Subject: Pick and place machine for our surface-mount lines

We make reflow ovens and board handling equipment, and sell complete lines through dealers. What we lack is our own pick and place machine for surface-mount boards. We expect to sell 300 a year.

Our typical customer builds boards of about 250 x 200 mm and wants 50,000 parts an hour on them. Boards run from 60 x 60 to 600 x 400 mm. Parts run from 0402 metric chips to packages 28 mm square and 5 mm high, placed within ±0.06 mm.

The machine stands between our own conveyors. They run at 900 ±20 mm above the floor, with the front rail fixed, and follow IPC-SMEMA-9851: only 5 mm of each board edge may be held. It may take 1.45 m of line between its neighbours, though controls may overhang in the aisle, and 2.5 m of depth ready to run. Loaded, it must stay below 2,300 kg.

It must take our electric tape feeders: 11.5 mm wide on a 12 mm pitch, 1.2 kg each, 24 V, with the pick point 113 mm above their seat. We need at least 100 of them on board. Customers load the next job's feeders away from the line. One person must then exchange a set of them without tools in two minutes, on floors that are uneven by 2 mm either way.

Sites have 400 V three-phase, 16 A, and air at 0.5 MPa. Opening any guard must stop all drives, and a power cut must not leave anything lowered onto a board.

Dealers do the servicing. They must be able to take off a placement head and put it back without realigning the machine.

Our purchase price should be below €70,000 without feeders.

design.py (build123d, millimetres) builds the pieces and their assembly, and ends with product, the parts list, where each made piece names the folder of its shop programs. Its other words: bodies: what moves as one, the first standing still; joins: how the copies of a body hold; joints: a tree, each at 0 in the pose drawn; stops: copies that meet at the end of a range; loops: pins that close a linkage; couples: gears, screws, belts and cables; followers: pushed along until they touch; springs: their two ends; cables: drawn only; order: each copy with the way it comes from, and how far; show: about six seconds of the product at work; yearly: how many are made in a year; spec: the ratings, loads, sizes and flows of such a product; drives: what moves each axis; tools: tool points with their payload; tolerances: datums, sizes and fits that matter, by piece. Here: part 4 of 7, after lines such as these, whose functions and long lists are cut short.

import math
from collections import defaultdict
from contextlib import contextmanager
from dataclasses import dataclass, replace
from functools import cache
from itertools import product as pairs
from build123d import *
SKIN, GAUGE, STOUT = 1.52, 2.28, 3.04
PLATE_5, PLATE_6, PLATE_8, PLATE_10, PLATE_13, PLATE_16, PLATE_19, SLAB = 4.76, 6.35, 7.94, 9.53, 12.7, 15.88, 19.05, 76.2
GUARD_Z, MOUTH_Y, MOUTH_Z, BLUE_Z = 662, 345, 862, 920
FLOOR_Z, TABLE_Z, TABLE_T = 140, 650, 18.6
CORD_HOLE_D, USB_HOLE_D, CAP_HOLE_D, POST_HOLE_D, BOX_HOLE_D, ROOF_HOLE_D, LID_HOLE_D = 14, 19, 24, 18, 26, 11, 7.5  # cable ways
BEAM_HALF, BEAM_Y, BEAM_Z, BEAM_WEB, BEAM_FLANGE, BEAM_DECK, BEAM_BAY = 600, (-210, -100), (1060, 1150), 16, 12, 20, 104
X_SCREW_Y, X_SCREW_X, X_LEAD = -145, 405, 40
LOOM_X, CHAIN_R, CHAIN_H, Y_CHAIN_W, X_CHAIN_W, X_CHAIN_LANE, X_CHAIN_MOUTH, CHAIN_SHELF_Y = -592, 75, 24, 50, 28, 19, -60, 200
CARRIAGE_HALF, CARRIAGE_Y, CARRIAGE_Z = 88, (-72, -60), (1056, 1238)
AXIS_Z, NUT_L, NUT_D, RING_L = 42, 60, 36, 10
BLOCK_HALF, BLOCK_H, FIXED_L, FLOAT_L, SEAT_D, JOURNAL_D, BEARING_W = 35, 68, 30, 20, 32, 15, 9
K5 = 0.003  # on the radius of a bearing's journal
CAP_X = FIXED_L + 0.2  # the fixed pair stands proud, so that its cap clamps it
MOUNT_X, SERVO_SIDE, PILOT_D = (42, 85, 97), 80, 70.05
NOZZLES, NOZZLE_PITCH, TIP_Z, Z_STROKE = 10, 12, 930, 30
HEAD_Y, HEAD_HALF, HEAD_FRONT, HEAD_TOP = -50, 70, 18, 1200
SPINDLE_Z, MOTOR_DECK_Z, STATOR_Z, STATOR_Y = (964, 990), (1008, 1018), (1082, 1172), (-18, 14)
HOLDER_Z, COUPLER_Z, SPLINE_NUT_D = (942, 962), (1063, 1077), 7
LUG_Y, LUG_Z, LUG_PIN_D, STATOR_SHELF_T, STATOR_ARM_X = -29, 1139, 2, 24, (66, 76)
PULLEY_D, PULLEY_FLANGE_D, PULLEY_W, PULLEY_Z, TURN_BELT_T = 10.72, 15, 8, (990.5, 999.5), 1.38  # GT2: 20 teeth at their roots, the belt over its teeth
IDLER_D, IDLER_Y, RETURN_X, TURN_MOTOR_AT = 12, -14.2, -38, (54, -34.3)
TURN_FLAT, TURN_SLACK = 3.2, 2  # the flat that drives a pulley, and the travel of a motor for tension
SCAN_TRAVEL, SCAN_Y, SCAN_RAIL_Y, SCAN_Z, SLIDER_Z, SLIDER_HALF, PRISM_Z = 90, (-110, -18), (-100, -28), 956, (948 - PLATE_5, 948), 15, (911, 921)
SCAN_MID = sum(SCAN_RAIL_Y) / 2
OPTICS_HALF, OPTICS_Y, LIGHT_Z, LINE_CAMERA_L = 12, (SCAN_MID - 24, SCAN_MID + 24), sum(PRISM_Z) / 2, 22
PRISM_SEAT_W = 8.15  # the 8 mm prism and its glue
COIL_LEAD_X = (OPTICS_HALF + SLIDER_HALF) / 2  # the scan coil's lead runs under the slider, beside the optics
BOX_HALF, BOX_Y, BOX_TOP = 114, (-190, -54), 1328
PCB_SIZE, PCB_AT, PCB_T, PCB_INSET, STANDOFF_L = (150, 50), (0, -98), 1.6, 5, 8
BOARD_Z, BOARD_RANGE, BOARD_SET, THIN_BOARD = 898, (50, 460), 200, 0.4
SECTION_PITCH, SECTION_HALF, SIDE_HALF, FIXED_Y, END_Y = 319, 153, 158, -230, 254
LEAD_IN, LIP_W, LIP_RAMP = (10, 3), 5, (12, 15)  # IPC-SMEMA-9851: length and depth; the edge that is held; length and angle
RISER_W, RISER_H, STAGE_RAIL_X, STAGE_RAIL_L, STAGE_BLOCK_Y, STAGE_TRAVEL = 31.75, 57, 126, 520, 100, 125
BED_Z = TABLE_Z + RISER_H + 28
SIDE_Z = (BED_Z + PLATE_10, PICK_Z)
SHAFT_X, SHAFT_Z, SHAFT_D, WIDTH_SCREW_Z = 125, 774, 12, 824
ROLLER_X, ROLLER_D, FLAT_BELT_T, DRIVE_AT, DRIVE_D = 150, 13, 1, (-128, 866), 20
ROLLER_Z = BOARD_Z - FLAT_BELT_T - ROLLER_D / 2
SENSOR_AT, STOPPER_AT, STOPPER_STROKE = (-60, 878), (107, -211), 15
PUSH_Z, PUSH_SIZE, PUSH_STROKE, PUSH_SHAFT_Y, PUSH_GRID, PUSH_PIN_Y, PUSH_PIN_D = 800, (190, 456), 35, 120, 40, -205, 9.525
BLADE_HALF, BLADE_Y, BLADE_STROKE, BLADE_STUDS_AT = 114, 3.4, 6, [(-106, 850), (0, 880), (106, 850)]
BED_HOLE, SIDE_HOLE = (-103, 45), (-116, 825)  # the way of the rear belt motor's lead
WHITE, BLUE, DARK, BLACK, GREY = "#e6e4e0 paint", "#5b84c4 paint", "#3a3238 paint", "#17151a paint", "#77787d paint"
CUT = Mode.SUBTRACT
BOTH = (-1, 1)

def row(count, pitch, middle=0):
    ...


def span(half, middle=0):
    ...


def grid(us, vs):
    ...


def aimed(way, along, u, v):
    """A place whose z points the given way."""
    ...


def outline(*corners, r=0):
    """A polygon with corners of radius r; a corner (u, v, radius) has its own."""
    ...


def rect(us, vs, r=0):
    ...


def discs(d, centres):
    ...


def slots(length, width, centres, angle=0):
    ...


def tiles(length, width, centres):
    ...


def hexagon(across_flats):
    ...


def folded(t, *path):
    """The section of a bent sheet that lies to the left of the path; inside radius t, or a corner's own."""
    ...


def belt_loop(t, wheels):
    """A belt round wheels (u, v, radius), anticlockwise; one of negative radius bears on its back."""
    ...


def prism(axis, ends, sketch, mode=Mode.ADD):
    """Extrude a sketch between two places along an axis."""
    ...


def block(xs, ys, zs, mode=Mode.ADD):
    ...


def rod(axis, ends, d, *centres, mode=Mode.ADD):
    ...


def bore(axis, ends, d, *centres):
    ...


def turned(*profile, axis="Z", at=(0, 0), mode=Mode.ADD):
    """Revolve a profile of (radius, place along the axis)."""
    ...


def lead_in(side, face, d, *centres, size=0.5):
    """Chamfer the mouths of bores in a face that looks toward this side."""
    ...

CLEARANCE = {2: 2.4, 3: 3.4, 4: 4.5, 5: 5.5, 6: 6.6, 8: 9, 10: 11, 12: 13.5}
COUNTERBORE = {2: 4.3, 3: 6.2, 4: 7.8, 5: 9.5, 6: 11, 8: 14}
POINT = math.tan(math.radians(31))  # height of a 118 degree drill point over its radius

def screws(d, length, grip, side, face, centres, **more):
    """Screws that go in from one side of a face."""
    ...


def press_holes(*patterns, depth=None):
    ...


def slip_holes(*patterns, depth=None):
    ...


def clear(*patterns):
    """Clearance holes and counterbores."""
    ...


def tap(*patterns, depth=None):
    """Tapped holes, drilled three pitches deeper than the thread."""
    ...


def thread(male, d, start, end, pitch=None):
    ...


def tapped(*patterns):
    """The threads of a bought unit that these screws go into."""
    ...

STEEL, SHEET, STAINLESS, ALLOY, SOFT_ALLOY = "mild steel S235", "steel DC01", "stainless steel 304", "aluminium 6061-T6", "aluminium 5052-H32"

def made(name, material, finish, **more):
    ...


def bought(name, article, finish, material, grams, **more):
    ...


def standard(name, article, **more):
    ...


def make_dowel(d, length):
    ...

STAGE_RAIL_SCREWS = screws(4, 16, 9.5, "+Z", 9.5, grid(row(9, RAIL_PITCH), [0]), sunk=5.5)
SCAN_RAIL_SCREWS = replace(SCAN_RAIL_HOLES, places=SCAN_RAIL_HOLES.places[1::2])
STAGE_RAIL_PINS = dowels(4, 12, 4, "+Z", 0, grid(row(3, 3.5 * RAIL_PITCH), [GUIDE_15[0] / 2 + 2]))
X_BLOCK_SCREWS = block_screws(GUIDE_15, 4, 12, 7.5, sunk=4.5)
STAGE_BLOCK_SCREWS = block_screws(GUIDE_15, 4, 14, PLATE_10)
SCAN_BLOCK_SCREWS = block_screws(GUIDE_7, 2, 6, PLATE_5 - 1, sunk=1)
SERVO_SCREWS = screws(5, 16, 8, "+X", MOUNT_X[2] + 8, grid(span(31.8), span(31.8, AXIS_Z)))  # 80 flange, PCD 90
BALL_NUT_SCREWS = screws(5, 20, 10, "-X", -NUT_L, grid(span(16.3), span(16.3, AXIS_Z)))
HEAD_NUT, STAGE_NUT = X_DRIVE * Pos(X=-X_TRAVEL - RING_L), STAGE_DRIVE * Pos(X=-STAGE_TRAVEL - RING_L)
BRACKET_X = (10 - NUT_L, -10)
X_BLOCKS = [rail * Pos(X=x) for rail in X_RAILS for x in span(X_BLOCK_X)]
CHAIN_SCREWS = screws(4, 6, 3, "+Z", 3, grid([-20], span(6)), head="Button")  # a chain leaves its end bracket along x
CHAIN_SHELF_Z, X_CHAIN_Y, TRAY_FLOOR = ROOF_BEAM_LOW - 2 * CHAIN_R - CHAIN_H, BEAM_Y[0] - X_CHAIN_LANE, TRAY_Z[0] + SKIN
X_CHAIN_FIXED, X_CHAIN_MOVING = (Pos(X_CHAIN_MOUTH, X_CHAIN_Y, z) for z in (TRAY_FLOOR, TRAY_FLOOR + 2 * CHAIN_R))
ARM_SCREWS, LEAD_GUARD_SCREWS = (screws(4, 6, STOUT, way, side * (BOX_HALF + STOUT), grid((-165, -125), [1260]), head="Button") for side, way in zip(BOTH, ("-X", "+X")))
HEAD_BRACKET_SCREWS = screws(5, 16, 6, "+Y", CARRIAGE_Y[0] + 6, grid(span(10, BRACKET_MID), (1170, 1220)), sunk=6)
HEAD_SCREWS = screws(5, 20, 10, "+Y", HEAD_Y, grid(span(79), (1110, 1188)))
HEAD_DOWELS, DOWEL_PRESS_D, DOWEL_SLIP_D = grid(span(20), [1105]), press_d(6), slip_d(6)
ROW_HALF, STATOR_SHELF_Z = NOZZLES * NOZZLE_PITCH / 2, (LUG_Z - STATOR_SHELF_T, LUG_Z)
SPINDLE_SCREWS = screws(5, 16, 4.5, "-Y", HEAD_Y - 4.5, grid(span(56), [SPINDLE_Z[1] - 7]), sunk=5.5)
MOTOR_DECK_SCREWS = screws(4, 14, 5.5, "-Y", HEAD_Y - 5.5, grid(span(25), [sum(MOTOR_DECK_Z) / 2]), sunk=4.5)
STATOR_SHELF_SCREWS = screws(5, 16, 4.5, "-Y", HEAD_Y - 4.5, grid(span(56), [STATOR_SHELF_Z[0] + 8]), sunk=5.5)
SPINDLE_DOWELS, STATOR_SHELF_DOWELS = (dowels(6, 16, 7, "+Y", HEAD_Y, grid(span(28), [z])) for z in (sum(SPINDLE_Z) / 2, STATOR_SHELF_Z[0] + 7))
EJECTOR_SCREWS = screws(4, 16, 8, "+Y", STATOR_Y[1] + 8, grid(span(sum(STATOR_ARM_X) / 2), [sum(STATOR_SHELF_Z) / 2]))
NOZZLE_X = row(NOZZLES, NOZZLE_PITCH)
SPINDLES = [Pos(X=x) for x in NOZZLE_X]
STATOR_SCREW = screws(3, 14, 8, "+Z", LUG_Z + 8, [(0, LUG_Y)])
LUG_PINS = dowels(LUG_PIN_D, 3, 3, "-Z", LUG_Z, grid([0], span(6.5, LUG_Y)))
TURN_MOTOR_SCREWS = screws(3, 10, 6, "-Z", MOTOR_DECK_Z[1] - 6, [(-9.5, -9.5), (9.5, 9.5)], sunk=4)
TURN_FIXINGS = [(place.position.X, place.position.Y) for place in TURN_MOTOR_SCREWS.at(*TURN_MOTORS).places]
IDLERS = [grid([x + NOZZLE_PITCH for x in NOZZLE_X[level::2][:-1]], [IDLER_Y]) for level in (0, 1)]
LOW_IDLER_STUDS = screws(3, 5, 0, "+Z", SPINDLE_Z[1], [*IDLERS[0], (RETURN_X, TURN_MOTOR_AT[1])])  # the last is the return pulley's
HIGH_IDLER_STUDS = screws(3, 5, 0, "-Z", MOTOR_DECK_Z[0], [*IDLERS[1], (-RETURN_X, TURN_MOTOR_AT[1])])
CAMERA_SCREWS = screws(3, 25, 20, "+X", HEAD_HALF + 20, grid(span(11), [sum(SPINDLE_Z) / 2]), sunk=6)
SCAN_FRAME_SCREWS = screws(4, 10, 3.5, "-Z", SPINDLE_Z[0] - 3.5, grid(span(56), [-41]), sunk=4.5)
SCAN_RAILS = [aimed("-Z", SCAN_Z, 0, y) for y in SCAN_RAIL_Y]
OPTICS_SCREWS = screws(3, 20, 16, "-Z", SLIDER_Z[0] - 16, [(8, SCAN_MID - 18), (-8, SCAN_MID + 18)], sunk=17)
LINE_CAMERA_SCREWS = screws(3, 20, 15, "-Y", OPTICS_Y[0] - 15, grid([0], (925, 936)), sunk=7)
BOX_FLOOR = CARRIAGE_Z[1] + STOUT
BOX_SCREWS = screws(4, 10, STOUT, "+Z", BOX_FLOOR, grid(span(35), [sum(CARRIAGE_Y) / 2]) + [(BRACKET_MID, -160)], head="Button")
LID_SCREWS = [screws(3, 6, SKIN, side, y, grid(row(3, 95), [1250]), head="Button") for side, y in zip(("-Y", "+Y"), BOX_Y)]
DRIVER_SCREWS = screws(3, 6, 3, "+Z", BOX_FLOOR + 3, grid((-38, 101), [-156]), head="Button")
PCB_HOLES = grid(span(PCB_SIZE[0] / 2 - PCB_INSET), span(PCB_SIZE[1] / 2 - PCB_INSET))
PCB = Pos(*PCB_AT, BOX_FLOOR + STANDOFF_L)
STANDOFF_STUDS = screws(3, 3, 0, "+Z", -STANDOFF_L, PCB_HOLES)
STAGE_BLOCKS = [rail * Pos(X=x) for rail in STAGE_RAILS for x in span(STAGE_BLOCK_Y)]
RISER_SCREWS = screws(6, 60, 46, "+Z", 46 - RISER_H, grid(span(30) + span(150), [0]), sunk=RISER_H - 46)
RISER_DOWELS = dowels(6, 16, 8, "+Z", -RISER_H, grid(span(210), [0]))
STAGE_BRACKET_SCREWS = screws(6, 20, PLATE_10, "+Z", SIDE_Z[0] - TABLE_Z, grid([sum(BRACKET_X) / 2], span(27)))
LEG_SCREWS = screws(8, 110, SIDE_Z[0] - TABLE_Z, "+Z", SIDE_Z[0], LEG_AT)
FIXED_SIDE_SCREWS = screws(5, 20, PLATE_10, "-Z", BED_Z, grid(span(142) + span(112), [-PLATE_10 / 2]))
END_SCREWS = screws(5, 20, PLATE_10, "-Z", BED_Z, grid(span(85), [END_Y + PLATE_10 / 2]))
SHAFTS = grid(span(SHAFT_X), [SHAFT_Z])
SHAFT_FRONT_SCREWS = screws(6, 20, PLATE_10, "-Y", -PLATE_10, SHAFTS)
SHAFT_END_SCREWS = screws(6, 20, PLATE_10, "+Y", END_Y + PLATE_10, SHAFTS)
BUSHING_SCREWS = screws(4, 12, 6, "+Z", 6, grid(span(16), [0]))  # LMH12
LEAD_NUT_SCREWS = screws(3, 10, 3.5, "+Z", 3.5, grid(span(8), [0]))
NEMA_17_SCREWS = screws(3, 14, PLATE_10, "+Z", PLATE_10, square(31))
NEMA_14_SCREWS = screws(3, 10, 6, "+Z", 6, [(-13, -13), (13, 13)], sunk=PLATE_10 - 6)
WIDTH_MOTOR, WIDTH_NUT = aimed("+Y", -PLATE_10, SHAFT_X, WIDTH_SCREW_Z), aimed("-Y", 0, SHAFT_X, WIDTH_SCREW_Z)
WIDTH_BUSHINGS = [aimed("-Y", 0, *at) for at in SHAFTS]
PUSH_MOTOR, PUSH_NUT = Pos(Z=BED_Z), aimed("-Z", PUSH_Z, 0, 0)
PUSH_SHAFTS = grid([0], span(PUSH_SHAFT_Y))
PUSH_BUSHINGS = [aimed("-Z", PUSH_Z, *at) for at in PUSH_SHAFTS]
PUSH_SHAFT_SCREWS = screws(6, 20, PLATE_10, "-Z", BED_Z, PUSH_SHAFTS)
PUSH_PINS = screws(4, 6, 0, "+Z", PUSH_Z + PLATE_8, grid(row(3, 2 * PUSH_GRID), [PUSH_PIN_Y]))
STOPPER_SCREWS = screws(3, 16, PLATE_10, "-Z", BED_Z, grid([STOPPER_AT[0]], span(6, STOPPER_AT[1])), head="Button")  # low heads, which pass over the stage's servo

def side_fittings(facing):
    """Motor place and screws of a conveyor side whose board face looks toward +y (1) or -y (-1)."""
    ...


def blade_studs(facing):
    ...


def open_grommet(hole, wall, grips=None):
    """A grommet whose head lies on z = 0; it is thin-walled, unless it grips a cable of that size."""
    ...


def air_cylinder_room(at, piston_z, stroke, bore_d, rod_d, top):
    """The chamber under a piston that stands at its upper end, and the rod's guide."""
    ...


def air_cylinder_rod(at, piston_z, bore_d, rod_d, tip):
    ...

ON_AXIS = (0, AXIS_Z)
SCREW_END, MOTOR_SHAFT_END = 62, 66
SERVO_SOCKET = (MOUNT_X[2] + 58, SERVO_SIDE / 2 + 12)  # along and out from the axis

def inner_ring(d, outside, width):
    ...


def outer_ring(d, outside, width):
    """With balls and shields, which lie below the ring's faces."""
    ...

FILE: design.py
@bought("Lock nut", "precision lock nut M15 x 1", "blackened steel", "steel", 25, threads=[thread(False, JOURNAL_D, (CAP_X, 0, AXIS_Z), (CAP_X + 14, 0, AXIS_Z), 1)])
def make_lock_nut():
    with BuildPart() as part:
        rod("X", (CAP_X, CAP_X + 8), 20.4, ON_AXIS)
        prism("X", (CAP_X + 8, CAP_X + 14), Pos(*ON_AXIS) * hexagon(22))
        bore("X", (CAP_X, CAP_X + 14), JOURNAL_D, ON_AXIS)
    return part.part


@bought("Disc coupling", "disc coupling 34 mm with slit clamp hubs, bores 12 and 16", "aluminium", "aluminium", 70)
def make_disc_coupling():
    start, end, mid = SCREW_END - 14, MOTOR_SHAFT_END + 14, (SCREW_END + MOTOR_SHAFT_END) / 2
    with BuildPart() as part:
        turned((6, start), (17, start), (17, mid - 2), (14, mid - 2), (14, mid + 2), (17, mid + 2), (17, end), (8, end), (8, mid), (6, mid), axis="X", at=ON_AXIS)
        for hub in ((start, mid - 4), (mid + 4, end)):
            block(hub, span(0.6), (AXIS_Z, AXIS_Z + 17), CUT)
            rod("Y", span(6), 4, (sum(hub) / 2, AXIS_Z + 12.5))
    return part.part


@bought("Stop ring", "urethane ring 38 x 22 x 10", "#d9822b plastic", "TPU", 11)
def make_stop_ring():
    with BuildPart() as part:
        turned((11, 0), (19, 0), (19, RING_L), (11, RING_L), axis="X", at=ON_AXIS)
    return part.part


X_SERVO = "AC servo motor 750 W 200 V, 2.4 N m, 3000 rpm, 17-bit multi-turn absolute encoder"
STAGE_SERVO = "AC servo motor 400 W 200 V, 1.27 N m, 3000 rpm, 17-bit multi-turn absolute encoder"


def servo_case(length):
    face = MOUNT_X[2]
    with BuildPart() as part:
        prism("X", (face, face + 8), rect(span(SERVO_SIDE / 2), span(SERVO_SIDE / 2, AXIS_Z), 5))
        prism("X", (face + 8, face + length - 24), rect(span(SERVO_SIDE / 2), span(SERVO_SIDE / 2, AXIS_Z), 5))
        prism("X", (face + 8, face + length), tiles(15, 15, grid(span(33), span(33, AXIS_Z))), CUT)
        rod("X", (face + length - 24, face + length), 66, ON_AXIS)  # encoder
        rod("X", (face - 3, face), 70, ON_AXIS)
        rod("Y", (-SERVO_SOCKET[1], -SERVO_SIDE / 2), 16, (SERVO_SOCKET[0], AXIS_Z))  # keyed socket for power and encoder
        bore("X", (face - 3, face + length - 30), 16.1, ON_AXIS)
        bore("X", (face + 12, face + length - 36), 42.1, ON_AXIS)
        clear(SERVO_SCREWS)
    return part.part


def servo_rotor(length):
    face = MOUNT_X[2]
    with BuildPart() as part:
        rod("X", (MOTOR_SHAFT_END, face + length - 31), 16, ON_AXIS)
        rod("X", (face + 12.05, face + length - 36.05), 42, ON_AXIS)
    return part.part


@bought("X servo", X_SERVO, BLACK, "aluminium", 1700)
def make_x_servo():
    return servo_case(112)


@bought("X servo rotor", X_SERVO, "steel", "steel", 700)
def make_x_servo_rotor():
    return servo_rotor(112)


@bought("Stage servo", STAGE_SERVO, BLACK, "aluminium", 1300)
def make_stage_servo():
    return servo_case(92)


@bought("Stage servo rotor", STAGE_SERVO, "steel", "steel", 500)
def make_stage_servo_rotor():
    return servo_rotor(92)


@made("Head nut bracket", ALLOY, "aluminium")
def make_head_nut_bracket():
    to_nut = HEAD_NUT.inverse()
    with BuildPart() as part:
        block(BRACKET_X, (-31, CARRIAGE_Y[0] - X_SCREW_Y), (10, CARRIAGE_Z[1] - BEAM_Z[1]))
        bore("X", BRACKET_X, NUT_D, ON_AXIS)
        lead_in("-X", BRACKET_X[0], NUT_D, ON_AXIS)
        tap(BALL_NUT_SCREWS, HEAD_BRACKET_SCREWS.at(to_nut), BOX_SCREWS.at(to_nut))
    return part.part


@made("Stage nut bracket", ALLOY, "aluminium")
def make_stage_nut_bracket():
    with BuildPart() as part:
        block(BRACKET_X, span(BLOCK_HALF), (10, BED_Z - TABLE_Z))
        bore("X", BRACKET_X, NUT_D, ON_AXIS)
        lead_in("-X", BRACKET_X[0], NUT_D, ON_AXIS)
        tap(BALL_NUT_SCREWS, STAGE_BRACKET_SCREWS)
    return part.part


@made("Carriage", ALLOY, "aluminium")
def make_carriage():
    with BuildPart() as part:
        block(span(CARRIAGE_HALF), CARRIAGE_Y, CARRIAGE_Z)
        bore("Y", CARRIAGE_Y, DOWEL_PRESS_D, *HEAD_DOWELS)
        lead_in("+Y", CARRIAGE_Y[1], DOWEL_PRESS_D, *HEAD_DOWELS)
        clear(X_BLOCK_SCREWS.at(*X_BLOCKS), HEAD_BRACKET_SCREWS)
        tap(HEAD_SCREWS, BOX_SCREWS)
    return part.part


@standard("Head dowel", "ISO2338 6x20")
def make_head_dowel():
    return make_dowel(6, 20)


# ---------------------------------------------------------------- heads

ON_ROW = grid(NOZZLE_X, [0])
SMALL_BEARING, TURN_PILOT_D = (SPLINE_NUT_D, 11, 3), 16  # MR117
SPINDLE_SEAT_D = SMALL_BEARING[1] + 0.02  # a slip fit with retaining compound, which leaves the bearing its play
ROD_TOP = STATOR_Z[1] + Z_STROKE
FLANGE_Z, TIP_SEAT_Z = TIP_Z + 6, TIP_Z + 3
FLAT_Z, NOZZLE_FLATS, HOLDER_FLATS = (FLANGE_Z + 1.2, FLANGE_Z + 4.2), 3.6, 6  # the clip's leaves key the nozzle's flats to the holder's
CLIP_TOP, CLIP_T, CLIP_PRESS = HOLDER_Z[0] + 15, 0.4, 0.2
SHANK_TOP, NOZZLE_WAY_D, FINE_BORE, LARGE_BORE = HOLDER_Z[0] + 6, 1.6, (0.8, 6), (4.2, 5.5)  # bores: diameter, depth from the tip


@made("Head plate", ALLOY, "black anodised aluminium")
def make_head_plate():
    ys = (CARRIAGE_Y[1], HEAD_Y)
    with BuildPart() as part:
        block(span(CARRIAGE_HALF), ys, (SPINDLE_Z[0], HEAD_TOP))
        bore("Y", ys, DOWEL_SLIP_D, *HEAD_DOWELS)
        lead_in("-Y", ys[0], DOWEL_SLIP_D, *HEAD_DOWELS)
        press_holes(SPINDLE_DOWELS, STATOR_SHELF_DOWELS, depth=ys[1] - ys[0])
        clear(HEAD_SCREWS, SPINDLE_SCREWS, MOTOR_DECK_SCREWS, STATOR_SHELF_SCREWS)
    return part.part


@made("Spindle block", ALLOY, "aluminium")
def make_spindle_block():
    (low, high), seat, width = SPINDLE_Z, SPINDLE_SEAT_D, SMALL_BEARING[2]
    with BuildPart() as part:
        block(span(HEAD_HALF), (HEAD_Y, HEAD_FRONT), SPINDLE_Z)
        bore("Z", SPINDLE_Z, 9.7, *ON_ROW)
        bore("Z", (low, low + width), seat, *ON_ROW)
        bore("Z", (high - width, high), seat, *ON_ROW)
        for side, face in zip(("-Z", "+Z"), SPINDLE_Z):
            lead_in(side, face, seat, *ON_ROW, size=0.3)
        bore("Z", SPINDLE_Z, 4.5, *TURN_FIXINGS)  # for the key that locks the turn motors
        slip_holes(SPINDLE_DOWELS)
        tap(SPINDLE_SCREWS, LOW_IDLER_STUDS, CAMERA_SCREWS, SCAN_FRAME_SCREWS)
    return part.part


@made("Motor deck", ALLOY, "aluminium")
def make_motor_deck():
    pilots, low = grid(span(TURN_MOTOR_AT[0]), [TURN_MOTOR_AT[1]]), MOTOR_DECK_Z[0]
    with BuildPart() as part:
        block(span(HEAD_HALF), (HEAD_Y, HEAD_FRONT), MOTOR_DECK_Z)
        bore("Z", MOTOR_DECK_Z, 8.5, *ON_ROW)
        for zs, width, centres in ((MOTOR_DECK_Z, TURN_PILOT_D, pilots), (MOTOR_DECK_Z, 3.6, TURN_FIXINGS), ((low, low + TURN_MOTOR_SCREWS.sunk), COUNTERBORE[3], TURN_FIXINGS)):
            prism("Z", zs, slots(width + TURN_SLACK, width, centres, 90), CUT)  # the motors slide to tension their belts
        tap(MOTOR_DECK_SCREWS, HIGH_IDLER_STUDS)
    return part.part


@made("Stator shelf", ALLOY, "aluminium")
def make_stator_shelf():  # each lift motor has its own pins and screw on it, over its spindle
    (inner, outer), edge = STATOR_ARM_X, STATOR_Y[0] - 1
    half = [(outer, HEAD_Y), (outer, STATOR_Y[1]), (inner, STATOR_Y[1]), (inner, edge, 6)]
    with BuildPart() as part:
        prism("Z", STATOR_SHELF_Z, outline(*half, *[(-corner[0], *corner[1:]) for corner in half[::-1]]))
        slip_holes(STATOR_SHELF_DOWELS)
        slip_holes(LUG_PINS.at(*SPINDLES), depth=5)
        tap(STATOR_SHELF_SCREWS, STATOR_SCREW.at(*SPINDLES), EJECTOR_SCREWS)
    return part.part


MINIATURE_BEARING = "ball bearing MR117, 7 x 11 x 3, radial play MC4"  # 8 to 13 microns, of which the shaft's fit takes 5


@bought("Spindle inner ring", MINIATURE_BEARING, "steel", "steel", 0.3)
def make_spindle_inner_ring():
    return inner_ring(*SMALL_BEARING)


@bought("Spindle outer ring", MINIATURE_BEARING, "steel", "steel", 0.5)
def make_spindle_outer_ring():
    return outer_ring(*SMALL_BEARING)


BALL_SPLINE = "hollow ball spline 4 mm with long nut"  # the threads along a nozzle's air way are set in anaerobic sealant
SPLINE_ENDS = (HOLDER_Z[1] - 5, COUPLER_Z[0] + 5)


@bought("Spline nut", BALL_SPLINE, "steel", "steel", 9)
def make_spline_nut():
    zs, (low, high), width, r = (HOLDER_Z[1], MOTOR_DECK_Z[0]), SPINDLE_Z, SMALL_BEARING[2], SPLINE_NUT_D / 2
    with BuildPart() as part:
        turned((2.03, zs[0]), (4.1, zs[0]), (4.1, low), (r - 0.01, low), (r - 0.01, zs[1]), (2.03, zs[1]))
        for z in (low, high - width):  # the bearings' seats
            turned((3, z), (r + K5, z), (r + K5, z + width), (3, z + width))
        prism("Z", zs, tiles(0.94, 1, grid([0], span(2.13))))  # ball rows
        block((TURN_FLAT, r), span(r), (PULLEY_Z[0], zs[1]), CUT)
    return part.part


@bought("Spline shaft", BALL_SPLINE, "steel", "steel", 9,
        threads=[thread(True, 4, (0, 0, HOLDER_Z[1]), (0, 0, SPLINE_ENDS[0])), thread(True, 4, (0, 0, COUPLER_Z[0]), (0, 0, SPLINE_ENDS[1]))])
def make_spline_shaft():
    with BuildPart() as part:
        rod("Z", SPLINE_ENDS, 4)
        bore("Z", SPLINE_ENDS, 1.8)
        prism("Z", (HOLDER_Z[1] - 0.5, COUPLER_Z[0] - 15), tiles(1, 1, grid([0], span(2.1))), CUT)  # ball grooves
    return part.part


def flats(across, zs):
    prism("Z", zs, tiles(10, 2, grid([0], span(across / 2 + 1))), CUT)


@made("Nozzle holder", "stainless steel 303", "stainless steel")
def make_nozzle_holder():
    low, high = HOLDER_Z
    with BuildPart() as part:
        turned((1.65, low), (3.2, low), (3.5, low + 0.3), (3.5, high - 0.3), (3.2, high), (2, high), (2, high - 7), (1.65, high - 7))  # M4 at the top
        flats(HOLDER_FLATS, (low, CLIP_TOP))
    return part.part


def nozzle(*tip):
    """Flange, neck with two flats, and shank, over a profile that runs from the air way round the tip."""
    seat, way = HOLDER_Z[0], NOZZLE_WAY_D / 2
    with BuildPart() as part:
        turned(*tip, (2.5, FLANGE_Z), (4.5, FLANGE_Z), (4.5, FLANGE_Z + 1), (2.5, FLANGE_Z + 1), (2.5, seat), (1.63, seat), (1.63, SHANK_TOP - 0.3), (1.33, SHANK_TOP), (way, SHANK_TOP))
        flats(NOZZLE_FLATS, FLAT_Z)
    return part.part


def mouth(d, depth):
    """A bore from the tip that meets the air way in the wider drill's point."""
    r, way = d / 2, NOZZLE_WAY_D / 2
    return (way, TIP_Z + depth + max(0, r - way) * POINT), (r, TIP_Z + depth - max(0, way - r) * POINT), (r, TIP_Z)


@made("Chip nozzle", "stainless steel 303", "blackened steel")
def make_chip_nozzle():  # takes a ceramic tip
    return nozzle((NOZZLE_WAY_D / 2, TIP_SEAT_Z), (1.3, TIP_SEAT_Z))


def ceramic_tip(across, bore_d):
    shank, top = NOZZLE_WAY_D / 2 - 0.02, TIP_SEAT_Z + 3
    with BuildPart() as part:
        turned((bore_d / 2, TIP_Z), (across / 2, TIP_Z), (across / 2, TIP_Z + 0.6), (1.2, TIP_SEAT_Z), (shank, TIP_SEAT_Z), (shank, top), (0.45, top), (0.45, TIP_SEAT_Z),
               (bore_d / 2, TIP_Z + 0.6))
    return part.part


@bought("Fine tip", "zirconia nozzle tip 0.35, bore 0.15", "black plastic", "ceramic", 0.05)
def make_fine_tip():  # for 0.4 x 0.2 and 0.6 x 0.3 chips
    return ceramic_tip(0.35, 0.15)


@bought("Chip tip", "zirconia nozzle tip 0.7, bore 0.35", "black plastic", "ceramic", 0.05)
def make_chip_tip():  # for 1.0 x 0.5 and 1.6 x 0.8 chips
    return ceramic_tip(0.7, 0.35)


@made("Nozzle", "stainless steel 303", "blackened steel")
def make_nozzle():  # for parts from 2.0 x 1.25 up to half a gram
    return nozzle(*mouth(*FINE_BORE), (0.8, TIP_Z), (0.8, TIP_Z + 1.5))


@made("Large nozzle", "stainless steel 303", "blackened steel")
def make_large_nozzle():  # for packages up to the full payload
    return nozzle(*mouth(*LARGE_BORE), (2.5, TIP_Z))


@bought("Nozzle clip", "leaf spring clip for 7 mm holder with flats", "stainless steel", "stainless spring steel 301", 0.5, flexible=True)
def make_nozzle_clip():
    (low, high), collar, flat, tooth = FLAT_Z, CLIP_TOP - 5, HOLDER_FLATS / 2, NOZZLE_FLATS / 2 - CLIP_PRESS
    inner, outer = flat + 0.05, flat + 0.05 + CLIP_T
    leaf = [(outer, collar), (outer, low + 0.1), (2.7, low + 0.1), (tooth, high - 1.3), (tooth, high - 0.9), (2.5, high), (inner, high + 0.55), (inner, collar)]
    with BuildPart() as part:
        prism("Z", (collar, CLIP_TOP), discs(8, [(0, 0)]) & rect(span(4), span(outer)))
        prism("Z", (collar, CLIP_TOP), discs(7, [(0, 0)]) & rect(span(4), span(flat)), CUT)
        for side in BOTH:
            prism("X", span(2), outline(*[(side * y, z) for y, z in leaf]))
    return part.part


@made("Lift coupler", "stainless steel 303", "stainless steel")
def make_lift_coupler():
    low, high = COUPLER_Z
    with BuildPart() as part:
        turned((2, low), (3.7, low), (4, low + 0.3), (4, high - 0.3), (3.7, high), (2, high))  # M4 through
    return part.part


SPRING_OD, SPRING_WIRE, SPRING_COILS, SPRING_FREE, SPRING_L = 5.5, 0.45, 40, 80, COUPLER_Z[0] - MOTOR_DECK_Z[0]


@made("Return spring", "stainless steel 304", "stainless steel")
def make_return_spring():
    with BuildPart() as part:
        rod("Z", (0, SPRING_L), SPRING_OD)
        bore("Z", (0, SPRING_L), SPRING_OD - 2 * SPRING_WIRE)
    return part.part


LIFT_MOTOR = "tubular linear servo motor 12 mm, 48 V, 7 N rated, 20 N peak, Hall encoder with index, hollow rod"


@bought("Lift stator", LIFT_MOTOR, "black anodised aluminium", "aluminium", 95)
def make_lift_stator():
    xs, (low, high) = span(NOZZLE_PITCH / 2 - 0.1), STATOR_Z
    with BuildPart() as part:
        block(xs, STATOR_Y, STATOR_Z)
        block(xs, (2 * LUG_Y - STATOR_Y[0], STATOR_Y[0]), (LUG_Z, LUG_Z + STATOR_SCREW.grip))
        with Locations(*LUG_PINS.places):
            add(make_dowel(LUG_PINS.d, LUG_PINS.length))
        bore("Z", (low, high - 6), 6.8)  # air gap: the rod is guided only by the spline and the short bush at the top
        bore("Z", STATOR_Z, 6.2)
        clear(STATOR_SCREW)
    return part.part


@bought("Lift rod", LIFT_MOTOR, "stainless steel", "stainless steel", 24,
        threads=[thread(True, 4, (0, 0, COUPLER_Z[1]), (0, 0, COUPLER_Z[1] - 5)), thread(False, 3, (0, 0, ROD_TOP), (0, 0, ROD_TOP - 6))])
def make_lift_rod():
    low = COUPLER_Z[1]
    with BuildPart() as part:
        turned((0.9, low - 5), (2, low - 5), (2, low), (3, low), (3, ROD_TOP), (1.5, ROD_TOP), (1.5, ROD_TOP - 6), (0.9, ROD_TOP - 6))
    return part.part


@bought("Rotary union", "rotary air fitting M3 for 3 mm tube", "nickel", "brass", 5, threads=[thread(True, 3, (0, 0, ROD_TOP), (0, 0, ROD_TOP - 4))])
def make_rotary_union():
    with BuildPart() as part:
        turned((0.8, ROD_TOP - 4), (1.5, ROD_TOP - 4), (1.5, ROD_TOP), (4.5, ROD_TOP), (4.5, ROD_TOP + 12), (3.2, ROD_TOP + 12), (3.2, ROD_TOP + 18), (0.8, ROD_TOP + 18))
    return part.part


def pulley(flanged):
    with BuildPart() as part:
        rod("Z", (0, PULLEY_W), PULLEY_D)
        for z in (0, PULLEY_W - 0.75) if flanged else ():
            rod("Z", (z, z + 0.75), PULLEY_FLANGE_D)
        prism("Z", (0, PULLEY_W), discs(SPLINE_NUT_D + 0.04, [(0, 0)]) & rect((-PULLEY_D, TURN_FLAT + 0.02), span(PULLEY_D)), CUT)  # slid on with retaining compound
    return part.part


@bought("Pulley", "timing pulley GT2, 20 teeth, two flanges, D bore 7", "aluminium", "aluminium", 2)
def make_pulley():
    return pulley(flanged=True)


@bought("Motor pulley", "timing pulley GT2, 20 teeth, D bore 7", "aluminium", "aluminium", 1.5)
def make_motor_pulley():
    return pulley(flanged=False)


IDLER_STUD = [thread(True, 3, (0, 0, 0), (0, 0, -5))]


def idler(d):
    with BuildPart() as part:
        turned((0, -5), (1.5, -5), (1.5, 0), (2.8, 0), (2.8, 1), (d / 2, 1), (d / 2, 8), (0, 8))
        prism("Z", (6, 8), hexagon(2), CUT)
    return part.part


@bought("Belt idler", "cam follower 12 mm, stud M3", "steel", "steel", 6, threads=IDLER_STUD)
def make_belt_idler():
    return idler(IDLER_D)


@bought("Return pulley", "idler pulley GT2, 20 teeth, on stud M3", "aluminium", "aluminium", 3, threads=IDLER_STUD)
def make_return_pulley():
    return idler(PULLEY_D)


@bought("Turn belt", "timing belt GT2, 240 teeth, 6 wide", "black rubber", "rubber", 4)
def make_turn_belt():  # wraps each spindle's pulley by 164 degrees or more, and the motor's by 109
    r = PULLEY_D / 2
    front = sorted([(x, 0, r) for x in NOZZLE_X[::2]] + [(x, y, -IDLER_D / 2) for x, y in IDLERS[0]], reverse=True)
    with BuildPart() as part:
        prism("Z", span(3), belt_loop(TURN_BELT_T, [(RETURN_X, TURN_MOTOR_AT[1], r), (*TURN_MOTOR_AT, r), *front]))
    return part.part


TURN_MOTOR = "servo motor 25 mm 48 V 10 W with 4:1 planetary gearhead and absolute encoder, 0.12 N m"
TURN_MOTOR_TOP = MOTOR_DECK_Z[1] + 70


@bought("Turn motor", TURN_MOTOR, BLACK, "aluminium", 170, threads=tapped(TURN_MOTOR_SCREWS))
def make_turn_motor():
    face = MOTOR_DECK_Z[1]
    with BuildPart() as part:
        prism("Z", (face, TURN_MOTOR_TOP), rect(span(13), span(13), 2))
        rod("Z", (face - 2, face), 15.95)
        bore("Z", (face - 2, face + 20), SPLINE_NUT_D + 0.1)
        bore("Z", (face + 12, face + 20), 14.1)
        tap(TURN_MOTOR_SCREWS)
    return part.part


@bought("Turn motor shaft", TURN_MOTOR, "steel", "steel", 20)
def make_turn_motor_shaft():
    face = MOTOR_DECK_Z[1]
    with BuildPart() as part:
        rod("Z", (PULLEY_Z[0], face + 19.95), SPLINE_NUT_D)
        rod("Z", (face + 12.05, face + 19.95), 14)
        block((TURN_FLAT, SPLINE_NUT_D), span(SPLINE_NUT_D), (PULLEY_Z[0], MOTOR_DECK_Z[0]), CUT)
    return part.part


EJECTOR_Z = (1095, 1160)


@bought("Ejector bank", "vacuum ejector manifold, ten stations with blow valves, filters and sensors, 24 V 6 W", "light grey plastic", "PBT", 420)
def make_ejector_bank():
    back = STATOR_Y[1]
    with BuildPart() as part:
        block(span(ROW_HALF), (back, back + 8), EJECTOR_Z)
        block(span(STATOR_ARM_X[1]), (back, back + 8), span(8, sum(STATOR_SHELF_Z) / 2))
        prism("Y", (back + 8, back + 34), tiles(NOZZLE_PITCH - 2, 58, grid(NOZZLE_X, [sum(EJECTOR_Z) / 2])))
        clear(EJECTOR_SCREWS)
    return part.part


CAMERA_Z = (945, 1030)


@bought("Mark camera", "area camera with lens and ring light, 24 V 4 W", "black anodised aluminium", "aluminium", 110)
def make_mark_camera():
    at = (HEAD_HALF + 13, 0)
    with BuildPart() as part:
        block((HEAD_HALF, HEAD_HALF + 26), span(16), (SPINDLE_Z[0], CAMERA_Z[1]))
        turned((0, CAMERA_Z[0] + 6), (6, CAMERA_Z[0] + 6), (11, CAMERA_Z[0]), (13, CAMERA_Z[0]), (12, SPINDLE_Z[0]), (0, SPINDLE_Z[0]), at=at)
        clear(CAMERA_SCREWS)
    return part.part


SCAN_MOTOR = "flat linear servo motor 48 V, 10 N rated, 30 N peak, Hall encoder with index"
SCAN_REACH = SCAN_TRAVEL + SLIDER_HALF


@made("Scan frame", ALLOY, "black anodised aluminium")
def make_scan_frame():
    with BuildPart() as part:
        block(span(SCAN_REACH + 4), SCAN_Y, (SLIDER_Z[0] + 1, SPINDLE_Z[0]))
        block(span(SCAN_REACH), SCAN_Y, (SLIDER_Z[0], SCAN_Z), CUT)  # its end walls stop the slider
        clear(SCAN_FRAME_SCREWS)
        tap(SCAN_RAIL_SCREWS.at(*SCAN_RAILS), depth=SPINDLE_Z[0] - SCAN_Z)
    return part.part


@bought("Scan magnets", SCAN_MOTOR, "nickel", "steel", 115)
def make_scan_magnets():
    with BuildPart() as part:
        block(span(SCAN_REACH - 3), span(14, SCAN_MID), (SCAN_Z - 3, SCAN_Z))
    return part.part


@bought("Scan coil", SCAN_MOTOR, "black plastic", "copper", 25)
def make_scan_coil():
    with BuildPart() as part:
        block(span(SLIDER_HALF - 1), span(14, SCAN_MID), (SLIDER_Z[1], SCAN_Z - 3.5))
    return part.part


@made("Scan slider", ALLOY, "black anodised aluminium")
def make_scan_slider():
    with BuildPart() as part:
        block(span(SLIDER_HALF), SCAN_Y, SLIDER_Z)
        prism("Z", SLIDER_Z, rect((COIL_LEAD_X - 2.5, SLIDER_HALF + 5), span(3, SCAN_MID), 2), CUT)  # way of the coil's lead
        clear(SCAN_BLOCK_SCREWS.at(*SCAN_RAILS))
        tap(OPTICS_SCREWS)
    return part.part


@made("Scan housing", ALLOY, "black anodised aluminium")
def make_scan_housing():
    (low, arm), (back, front) = PRISM_Z, OPTICS_Y
    with BuildPart() as part:
        prism("X", span(OPTICS_HALF), outline((back, low), (10, low), (10, arm), (front, arm), (front, SLIDER_Z[0]), (back, SLIDER_Z[0])))
        prism("Z", (low, arm - 1.5), rect(span(PRISM_SEAT_W / 2), (back - 5, 7), 2.5), CUT)  # light way, from the prism straight back to the camera
        prism("Z", PRISM_Z, rect(span(PRISM_SEAT_W / 2), span(7), 2.5), CUT)
        clear(OPTICS_SCREWS)
        tap(LINE_CAMERA_SCREWS)
    return part.part


@bought("Prism", "right-angle prism 8 mm, mirrored", "clear", "glass", 1)
def make_prism():
    low, high = PRISM_Z
    with BuildPart() as part:
        prism("X", span(3.98), outline((-4, low + 1), (4, high - 1), (-4, high - 1)))
    return part.part

@bought("Line camera", "line scan camera with lens and LED light, 24 V 3 W", "black anodised aluminium", "aluminium", 30)
def make_line_camera():
    face = OPTICS_Y[0]
    with BuildPart() as part:
        block(span(OPTICS_HALF - 1), (face - LINE_CAMERA_L, face), (PRISM_Z[0], SLIDER_Z[0] - 2))
        rod("Y", (face, face + 6), 6, (0, LIGHT_Z))  # lens
        clear(LINE_CAMERA_SCREWS)
    return part.part


BOX_CABLE_AT, DRIVER_X = (-150, 1305), (-31, 95)
BOX_HOLES = [BOX_CABLE_AT, (PCB_AT[1], BOX_CABLE_AT[1])]


@made("Head box", SHEET, "zinc steel")
def make_head_box():
    (back, front), floor, top = (BOX_Y[0] + SKIN, BOX_Y[1] - SKIN), CARRIAGE_Z[1], BOX_TOP - SKIN - 1
    with BuildPart() as part:
        prism("Y", (back + 8, front - 8), folded(STOUT, (-BOX_HALF, top), (-BOX_HALF, floor), (BOX_HALF, floor), (BOX_HALF, top)))
        prism("X", span(BOX_HALF - 8), folded(STOUT, (back, floor + 20), (back, floor), (front, floor), (front, floor + 20)))
        bore("X", span(BOX_HALF), BOX_HOLE_D, *BOX_HOLES)
        clear(BOX_SCREWS)
        tap(*LID_SCREWS, ARM_SCREWS, LEAD_GUARD_SCREWS, DRIVER_SCREWS, STANDOFF_STUDS.at(PCB), depth=STOUT + 1)
    return part.part


BRACKET_LEG_Z = span(12, 1260)


@made("Chain arm", SHEET, "zinc steel")
def make_chain_arm():  # carries the moving end of the X chain
    ys, under = span(X_CHAIN_W / 2 + 2, X_CHAIN_Y), X_CHAIN_MOVING.position.Z - STOUT
    with BuildPart() as part:
        prism("Y", ys, folded(STOUT, (-BOX_HALF, BRACKET_LEG_Z[0]), (-BOX_HALF, under), (X_CHAIN_MOUTH, under)))
        block((-BOX_HALF - STOUT, -BOX_HALF), (ys[1], -112), BRACKET_LEG_Z)
        clear(ARM_SCREWS)
        tap(CHAIN_SCREWS.at(X_CHAIN_MOVING))
    return part.part


@made("Lead guard", SHEET, "zinc steel")
def make_lead_guard():  # the head's leads are tied to it as they leave the box
    face, root = BOX_Y[0] + 3, BOX_HALF + 10
    shape = outline((root, 1238), (140, 1238), (140, 1268), (170, 1268), (170, 1290), (188, 1290), (188, 1322), (root, 1322), r=3)
    with BuildPart() as part:
        prism("Z", BRACKET_LEG_Z, folded(STOUT, (BOX_HALF, -112), (BOX_HALF, face), (root + 5, face)))
        prism("Y", (face, face + STOUT), shape)
        bore("Y", (face, face + STOUT), 11, *grid((137, 165), [1307]))
        clear(LEAD_GUARD_SCREWS)
    return part.part


@bought("Box grommet", "open grommet 26 x 3", "black rubber", "rubber", 2)
def make_box_grommet():
    return open_grommet(BOX_HOLE_D, STOUT)


@made("Head box lid", SHEET, "#aab4b8 metal")
def make_head_box_lid():
    back, front = BOX_Y
    low = CARRIAGE_Z[1] + 4
    with BuildPart() as part:
        prism("X", span(BOX_HALF), folded(SKIN, (front, low), (front, BOX_TOP), (back, BOX_TOP), (back, low)))
        prism("Y", BOX_Y, slots(58, 5, grid([-72], row(6, 10, 1290)) + grid([72], row(4, 10, 1300))) + slots(28, 5, grid([87], row(2, 10, 1270))), CUT)
        clear(*LID_SCREWS)
    return part.part


@bought("Head driver", "servo driver, 13 axes, 48 V 3 A peak each, serial link, ten sensor inputs", "aluminium", "aluminium", 480)
def make_head_driver():
    mid = DRIVER_SCREWS.places[0].position.Y
    with BuildPart() as part:
        block((-45, 107), span(24, mid), (BOX_FLOOR, BOX_FLOOR + 3))
        block((DRIVER_X[0] + 5, DRIVER_X[1] - 5), span(24, mid), (BOX_FLOOR + 3, BOX_TOP - 10))
        prism("X", DRIVER_X, rect(span(12, BOX_CABLE_AT[0]), span(11, BOX_CABLE_AT[1]), 2))  # a keyed socket at each end
        clear(DRIVER_SCREWS)
    return part.part


@made("Valve board", "FR4", "green")
def make_valve_board():
    with BuildPart() as part:
        prism("Z", (0, PCB_T), rect(span(PCB_SIZE[0] / 2), span(PCB_SIZE[1] / 2)))
        bore("Z", (0, PCB_T), 3.2, *PCB_HOLES)
    return part.part


@bought("Standoff", "hexagon standoff M3 x 8, male and female", "brass", "brass", 1.5,
        threads=[thread(True, 3, (0, 0, 0), (0, 0, -3)), thread(False, 3, (0, 0, STANDOFF_L), (0, 0, 2))])
def make_standoff():
    with BuildPart() as part:
        prism("Z", (0, STANDOFF_L), hexagon(5.5))
        rod("Z", (-3, 0), 3)
        bore("Z", (2, STANDOFF_L), 3)
    return part.part


# ---------------------------------------------------------------- conveyor

BUSHING_L, COLLAR_L, FLANGE_T, BUSH_D = 30, 10, 6, 10
BELT_Y, PULLEY_BORE, SHAFT_FLAT, HUB_Z = (0.7, 3.2), 5, 2, (3, PLATE_10 + 4.4)
SET_SCREW = aimed("+Y", SHAFT_FLAT + 6, 0, HUB_Z[0] + 3.5)
PUSH_TOP = PUSH_Z + PLATE_8
PIN_TOP = SIDE_Z[1] - THIN_BOARD - PUSH_STROKE
GRID_HOLE_D, LOOSE_PINS = 5.5, grid(span(1.5 * PUSH_GRID), [-1.5 * PUSH_GRID])
STOPPER_TOP = 868
ON_FIXED = Pos(Y=FIXED_Y)


@made("Rail riser", STEEL, "blackened steel")
def make_rail_riser():
    with BuildPart() as part:
        block(span(STAGE_RAIL_L / 2), span(RISER_W / 2), (-RISER_H, 0))
        clear(RISER_SCREWS)
        slip_holes(RISER_DOWELS)
        press_holes(STAGE_RAIL_PINS)
        tap(STAGE_RAIL_SCREWS)
    return part.part


@made("Conveyor leg", ALLOY, "aluminium")
def make_conveyor_leg():
    with BuildPart() as part:
        rod("Z", (TABLE_Z, BED_Z), 25.4)
        bore("Z", (TABLE_Z, BED_Z), CLEARANCE[8])
    return part.part


def section_bed():
    prism("Z", (BED_Z, SIDE_Z[0]), rect(span(SECTION_HALF), (FIXED_Y - PLATE_10 - 4, END_Y + PLATE_10 + 4), 3))
    bore("Z", (BED_Z, SIDE_Z[0]), 11, BED_HOLE)
    clear(FIXED_SIDE_SCREWS.at(ON_FIXED), END_SCREWS)


@made("Feed bed", ALLOY, "aluminium")
def make_feed_bed():
    with BuildPart() as part:
        section_bed()
        prism("Z", (BED_Z, SIDE_Z[0]), rect(span(80), span(140), 20), CUT)
        clear(LEG_SCREWS)
    return part.part


@made("Stage bed", ALLOY, "aluminium")
def make_stage_bed():
    with BuildPart() as part:
        section_bed()
        bore("Z", (BED_Z, SIDE_Z[0]), 22.3)
        clear(STAGE_BLOCK_SCREWS.at(*STAGE_BLOCKS), STAGE_BRACKET_SCREWS.at(STAGE_NUT), NEMA_17_SCREWS.at(PUSH_MOTOR), PUSH_SHAFT_SCREWS, STOPPER_SCREWS)
    return part.part


def conveyor_side(facing, low):
    """A bridge over the push-up plate, with the holes of its belt drive."""
    ys, arch, (motor, rollers, ledge, lip) = (0, -facing * PLATE_10), PUSH_SIZE[0] / 2 + 4, side_fittings(facing)
    half = [(arch, 856, 8), (arch, low), (SECTION_HALF, low), (SECTION_HALF, MOUTH_Z + 6), (SIDE_HALF, MOUTH_Z + 6), (SIDE_HALF, SIDE_Z[1])]
    prism("Y", ys, outline(*half, *[(-corner[0], *corner[1:]) for corner in half[::-1]]))
    for end in BOTH:
        prism("Z", (BOARD_Z - 0.5, SIDE_Z[1]), outline((end * (SIDE_HALF - LEAD_IN[0]), 0), (end * SIDE_HALF, 0), (end * SIDE_HALF, -facing * LEAD_IN[1])), CUT)
    bore("Y", ys, 22.3, DRIVE_AT)
    clear(NEMA_14_SCREWS.at(motor))
    tap(rollers, ledge, depth=PLATE_10)
    tap(lip, blade_studs(facing))
    return ys


@made("Fixed side", ALLOY, "hard anodised aluminium")
def make_fixed_side():
    with BuildPart() as part:
        ys = conveyor_side(1, SIDE_Z[0])
        bore("Y", ys, 22.3, (SHAFT_X, WIDTH_SCREW_Z))
        bore("Y", ys, 8, SENSOR_AT)  # M8 x 1
        clear(SHAFT_FRONT_SCREWS, NEMA_17_SCREWS.at(WIDTH_MOTOR))
        tap(FIXED_SIDE_SCREWS)
    return part.part


@made("Moving side", ALLOY, "hard anodised aluminium")
def make_moving_side():
    with BuildPart() as part:
        ys = conveyor_side(-1, SIDE_Z[0] + 10)
        bore("Y", ys, 21.3, *SHAFTS)
        bore("Y", ys, 10.5, (SHAFT_X, WIDTH_SCREW_Z), SIDE_HOLE)
        tap(BUSHING_SCREWS.at(*WIDTH_BUSHINGS), LEAD_NUT_SCREWS.at(WIDTH_NUT), depth=PLATE_10)
    return part.part


@made("Shaft support", ALLOY, "aluminium")
def make_shaft_support():
    ys = (END_Y, END_Y + PLATE_10)
    shape = outline((-SHAFT_X - 20, SIDE_Z[0]), (SHAFT_X + 20, SIDE_Z[0]), (SHAFT_X + 20, WIDTH_SCREW_Z + 15, 6), (SHAFT_X - 20, WIDTH_SCREW_Z + 15, 6),
                    (SHAFT_X - 20, SHAFT_Z + 16, 6), (-SHAFT_X - 20, SHAFT_Z + 16, 6))
    with BuildPart() as part:
        prism("Y", ys, shape)
        bore("Y", ys, BUSH_D, (SHAFT_X, WIDTH_SCREW_Z))  # H7
        clear(SHAFT_END_SCREWS)
        tap(END_SCREWS)
    return part.part


@bought("Plain bush", "plain bush 8 x 10 x 8", "bronze", "bronze", 2)
def make_plain_bush():
    with BuildPart() as part:
        turned((4.03, 0), (BUSH_D / 2 + 0.02, 0), (BUSH_D / 2 + 0.02, 8), (4.03, 8))
    return part.part


def shaft_ends(length):
    return screws(6, 20, PLATE_10, "-Z", -PLATE_10, [(0, 0)]), screws(6, 20, PLATE_10, "+Z", length + PLATE_10, [(0, 0)])


def guide_shaft(length, ends):
    with BuildPart() as part:
        rod("Z", (0, length), SHAFT_D)
        tap(*ends)
    return part.part


WIDTH_SHAFT_L, PUSH_SHAFT_L = END_Y - FIXED_Y, PUSH_TOP + PUSH_STROKE + COLLAR_L - SIDE_Z[0]


@bought("Width shaft", "hardened shaft 12 h6 x 484, both ends tapped M6", "chrome", "steel", 425, threads=tapped(*shaft_ends(WIDTH_SHAFT_L)))
def make_width_shaft():
    return guide_shaft(WIDTH_SHAFT_L, shaft_ends(WIDTH_SHAFT_L))


@bought("Push shaft", "hardened shaft 12 h6 x 108, one end tapped M6", "chrome", "steel", 92, threads=tapped(shaft_ends(PUSH_SHAFT_L)[0]))
def make_push_shaft():
    return guide_shaft(PUSH_SHAFT_L, shaft_ends(PUSH_SHAFT_L)[:1])


@bought("Linear bushing", "flanged linear ball bushing LMH12", "steel", "steel", 60)
def make_linear_bushing():
    zs = (FLANGE_T - BUSHING_L, FLANGE_T)
    with BuildPart() as part:
        rod("Z", zs, 21)
        prism("Z", (0, FLANGE_T), slots(42, 27, [(0, 0)]))
        bore("Z", zs, SHAFT_D + 0.04)
        clear(BUSHING_SCREWS)
    return part.part


@bought("Stop collar", "clamp collar 12 x 22 x 10, slit, with its screw", "blackened steel", "steel", 20)
def make_stop_collar():
    with BuildPart() as part:
        turned((SHAFT_D / 2, 0), (11, 0), (11, COLLAR_L), (SHAFT_D / 2, COLLAR_L))
        block((0, 11), span(0.6), (0, COLLAR_L), CUT)
        rod("Y", span(5), 3, (8.5, COLLAR_L / 2))
    return part.part


def stepper_case(side, length, fixing, shaft_d):
    """A NEMA stepper with its face on z = 0."""
    with BuildPart() as part:
        prism("Z", (-length, 0), rect(span(side / 2), span(side / 2), 4))
        rod("Z", (0, 2), 22)
        bore("Z", (-20, 2), shaft_d + 0.1)
        bore("Z", (-20, -10), 20.1)
        tap(fixing)
    return part.part


def stepper_rotor(shaft_d, length):
    with BuildPart() as part:
        turned((0, -19.95), (10, -19.95), (10, -10.05), (shaft_d / 2, -10.05), (shaft_d / 2, length - 0.5), (shaft_d / 2 - 0.5, length), (0, length))
    return part.part


def lead_nut():
    with BuildPart() as part:
        turned((4.05, -9), (5.1, -9), (5.1, 0), (11, 0), (11, LEAD_NUT_SCREWS.grip), (4.05, LEAD_NUT_SCREWS.grip))
        clear(LEAD_NUT_SCREWS)
    return part.part


WIDTH_DRIVE = "NEMA 17 stepper 24 V 0.3 N m with multi-turn absolute encoder, lead screw Tr8 x 4 and nut"
PUSH_DRIVE = "NEMA 17 stepper 24 V 0.3 N m with multi-turn absolute encoder, brake, lead screw Tr8 x 4 and nut"
BELT_MOTOR = "NEMA 14 stepper 24 V 0.15 N m"


@bought("Width motor", WIDTH_DRIVE, BLACK, "steel", 260, threads=tapped(NEMA_17_SCREWS))
def make_width_motor():
    return stepper_case(42, 40, NEMA_17_SCREWS, 8)


@bought("Width screw", WIDTH_DRIVE, "stainless steel", "stainless steel", 200)
def make_width_screw():
    return stepper_rotor(8, WIDTH_SHAFT_L + 2 * PLATE_10)


@bought("Width nut", WIDTH_DRIVE, "brass", "brass", 12)
def make_width_nut():
    return lead_nut()


@bought("Push motor", PUSH_DRIVE, BLACK, "steel", 420, threads=tapped(NEMA_17_SCREWS))
def make_push_motor():
    return stepper_case(42, 66, NEMA_17_SCREWS, 8)


@bought("Push screw", PUSH_DRIVE, "stainless steel", "stainless steel", 65)
def make_push_screw():
    return stepper_rotor(8, PUSH_TOP + PUSH_STROKE + 4 - BED_Z)


@bought("Push nut", PUSH_DRIVE, "brass", "brass", 12)
def make_push_nut():
    return lead_nut()


@bought("Belt motor", BELT_MOTOR, BLACK, "steel", 150, threads=tapped(NEMA_14_SCREWS))
def make_belt_motor():
    return stepper_case(35, 30, NEMA_14_SCREWS, 5)


@bought("Belt motor rotor", BELT_MOTOR, "steel", "steel", 30)
def make_belt_motor_rotor():
    with BuildPart() as part:
        add(stepper_rotor(PULLEY_BORE - 0.01, HUB_Z[1]))
        block(span(PULLEY_BORE), (SHAFT_FLAT, PULLEY_BORE), HUB_Z, CUT)
    return part.part


@made("Drive pulley", ALLOY, "aluminium")
def make_drive_pulley():
    r, (start, end) = DRIVE_D / 2, HUB_Z
    with BuildPart() as part:
        turned((0, start), (r - 0.3, start), (r, start + 0.3), (r, end - 1), (r + 1, end - 1), (r + 1, end), (0, end))
        bore("Z", HUB_Z, PULLEY_BORE)  # H7
        bore("Y", (0, r), 3, (0, SET_SCREW.position.Z))  # M3
    return part.part


BELT_ROLLER = "track roller 13 mm on M4 stud"


@bought("Roller stud", BELT_ROLLER, "steel", "steel", 2, threads=[thread(True, 4, (0, 0, 0), (0, 0, -7))])
def make_roller_stud():
    with BuildPart() as part:
        turned((0, -7), (2, -7), (2, 0), (4, 0), (4, 0.6), (2.5, 0.6), (2.5, 3.4), (7.2, 3.4), (7.2, 4.4), (0, 4.4))
        prism("Z", (1.9, 4.4), hexagon(2.5), CUT)
    return part.part


@bought("Roller", BELT_ROLLER, "steel", "steel", 2.3)
def make_roller():
    with BuildPart() as part:
        turned((2.53, 0.65), (ROLLER_D / 2, 0.65), (ROLLER_D / 2, 3.35), (2.53, 3.35))
    return part.part


@bought("Conveyor belt", "elastic antistatic flat belt 2.5 x 1", "#2f7a55 rubber", "rubber", 3)
def make_conveyor_belt():
    wheels = [(*DRIVE_AT, DRIVE_D / 2), (ROLLER_X, ROLLER_Z, ROLLER_D / 2), (-ROLLER_X, ROLLER_Z, ROLLER_D / 2)]
    with BuildPart() as part:
        prism("Y", span((BELT_Y[1] - BELT_Y[0]) / 2), belt_loop(FLAT_BELT_T, wheels))
    return part.part


@made("Belt ledge", STAINLESS, "stainless steel")
def make_belt_ledge():
    top = BOARD_Z - FLAT_BELT_T
    with BuildPart() as part:
        prism("Y", span(STOUT / 2), rect(span(ROLLER_X - 12), (top - PLATE_8, top)))
        clear(side_fittings(1)[2].at(Pos(Y=-STOUT / 2)))
    return part.part


@made("Board lip", STAINLESS, "stainless steel")
def make_board_lip():  # its ends are bent up, to lead a bowed board under it
    (ramp, angle), end = LIP_RAMP, SIDE_HALF - 2
    half = [(end - ramp, SIDE_Z[1]), (end, SIDE_Z[1] + ramp * math.tan(math.radians(angle)))]
    with BuildPart() as part:
        prism("Y", (-PLATE_10, LIP_W), folded(SKIN, *[(-x, z) for x, z in half[::-1]], *half))
        clear(side_fittings(1)[3])
    return part.part


@made("Clamp blade", STAINLESS, "stainless steel")
def make_clamp_blade():  # the push-up plate lifts it, and it pinches the board's edge against the lip, level with the pins' tips
    ys, low, high = span(SKIN / 2), PUSH_TOP + PUSH_STROKE - BLADE_STROKE, SIDE_Z[1] - THIN_BOARD - BLADE_STROKE
    with BuildPart() as part:
        prism("Y", ys, rect(span(BLADE_HALF), (low, high), 1))
        prism("Y", ys, rect(span(14), (low - 10, 856), 5), CUT)  # passes over the push-up screw and shafts
        prism("Y", ys, slots(BLADE_STROKE + 4, 4.3, [(x, z - BLADE_STROKE / 2) for x, z in BLADE_STUDS_AT], 90), CUT)
        prism("Y", ys, slots(BLADE_STROKE + 10, 10, [(SENSOR_AT[0], SENSOR_AT[1] - BLADE_STROKE / 2)], 90), CUT)
    return part.part


@bought("Blade stud", "shoulder screw 4 x 5, M3", "stainless steel", "stainless steel", 1.4, threads=[thread(True, 3, (0, 0, 0), (0, 0, -5))])
def make_blade_stud():
    shoulder = BLADE_Y + SKIN + 0.1
    with BuildPart() as part:
        turned((0, -5), (1.5, -5), (1.5, 0), (2, 0), (2, shoulder), (3.5, shoulder), (3.5, shoulder + 2), (0, shoulder + 2))
        prism("Z", (shoulder + 0.5, shoulder + 2), hexagon(2), CUT)
    return part.part


@bought("Blade spacer", "spacer 6 x 4.1 x 3.3", "white plastic", "POM", 0.1)
def make_blade_spacer():
    with BuildPart() as part:
        turned((2.05, 0), (3, 0), (3, BLADE_Y - 0.1), (2.05, BLADE_Y - 0.1))
    return part.part


@bought("Board sensor", "photoelectric sensor M8 x 1, side view, 24 V", "nickel", "brass", 15, threads=[thread(True, 8, (0, 0, 12), (0, 0, -24), 1)])
def make_board_sensor():
    with BuildPart() as part:
        rod("Z", (-24, 12), 8)
    return part.part


@made("Push-up plate", ALLOY, "black anodised aluminium", threads=tapped(PUSH_PINS))
def make_push_up_plate():
    zs = (PUSH_Z, PUSH_TOP)
    with BuildPart() as part:
        prism("Z", zs, rect(span(PUSH_SIZE[0] / 2), span(PUSH_SIZE[1] / 2), 5))
        bore("Z", zs, SHAFT_D + 1, *PUSH_SHAFTS)
        bore("Z", zs, 10.5)
        bore("Z", zs, GRID_HOLE_D, *grid(row(4, PUSH_GRID), row(10, PUSH_GRID)))  # for the loose pins
        tap(BUSHING_SCREWS.at(*PUSH_BUSHINGS), LEAD_NUT_SCREWS.at(PUSH_NUT), PUSH_PINS, depth=PLATE_8)
    return part.part


def support_pin(*foot):
    high = PIN_TOP - PUSH_TOP
    with BuildPart() as part:
        turned(*foot, (PUSH_PIN_D / 2, 0), (PUSH_PIN_D / 2, high - 16), (1.5, high - 4), (1.5, high), (0, high))
    return part.part


@made("Push-up pin", "stainless steel 303", "stainless steel", threads=[thread(True, 4, (0, 0, -1.6), (0, 0, -6))])
def make_push_up_pin():
    return support_pin((0, -6), (1.5, -6), (2, -5.5), (2, -1.6), (1.5, -1.6), (1.5, 0))  # M4 stud


@made("Loose pin", "stainless steel 303", "stainless steel")
def make_loose_pin():
    r = GRID_HOLE_D / 2 - 0.05
    return support_pin((0, -7), (r - 0.5, -7), (r, -6.5), (r, 0))


STOPPER = "air cylinder 10 x 15 with stop pin, single-acting with return spring"


@bought("Stopper cylinder", STOPPER, "aluminium", "aluminium", 90, threads=tapped(STOPPER_SCREWS))
def make_stopper_cylinder():
    x, y = STOPPER_AT
    with BuildPart() as part:
        block(span(6.5, x), span(10, y), (SIDE_Z[0], STOPPER_TOP))
        air_cylinder_room(STOPPER_AT, STOPPER_TOP - 8, STOPPER_STROKE, 10, 5, STOPPER_TOP)
        tap(STOPPER_SCREWS)
    return part.part


@bought("Stopper pin", STOPPER, "chrome", "steel", 10)
def make_stopper_pin():
    with BuildPart() as part:
        air_cylinder_rod(STOPPER_AT, STOPPER_TOP - 8, 10, 5, BOARD_Z + 4)
    return part.part
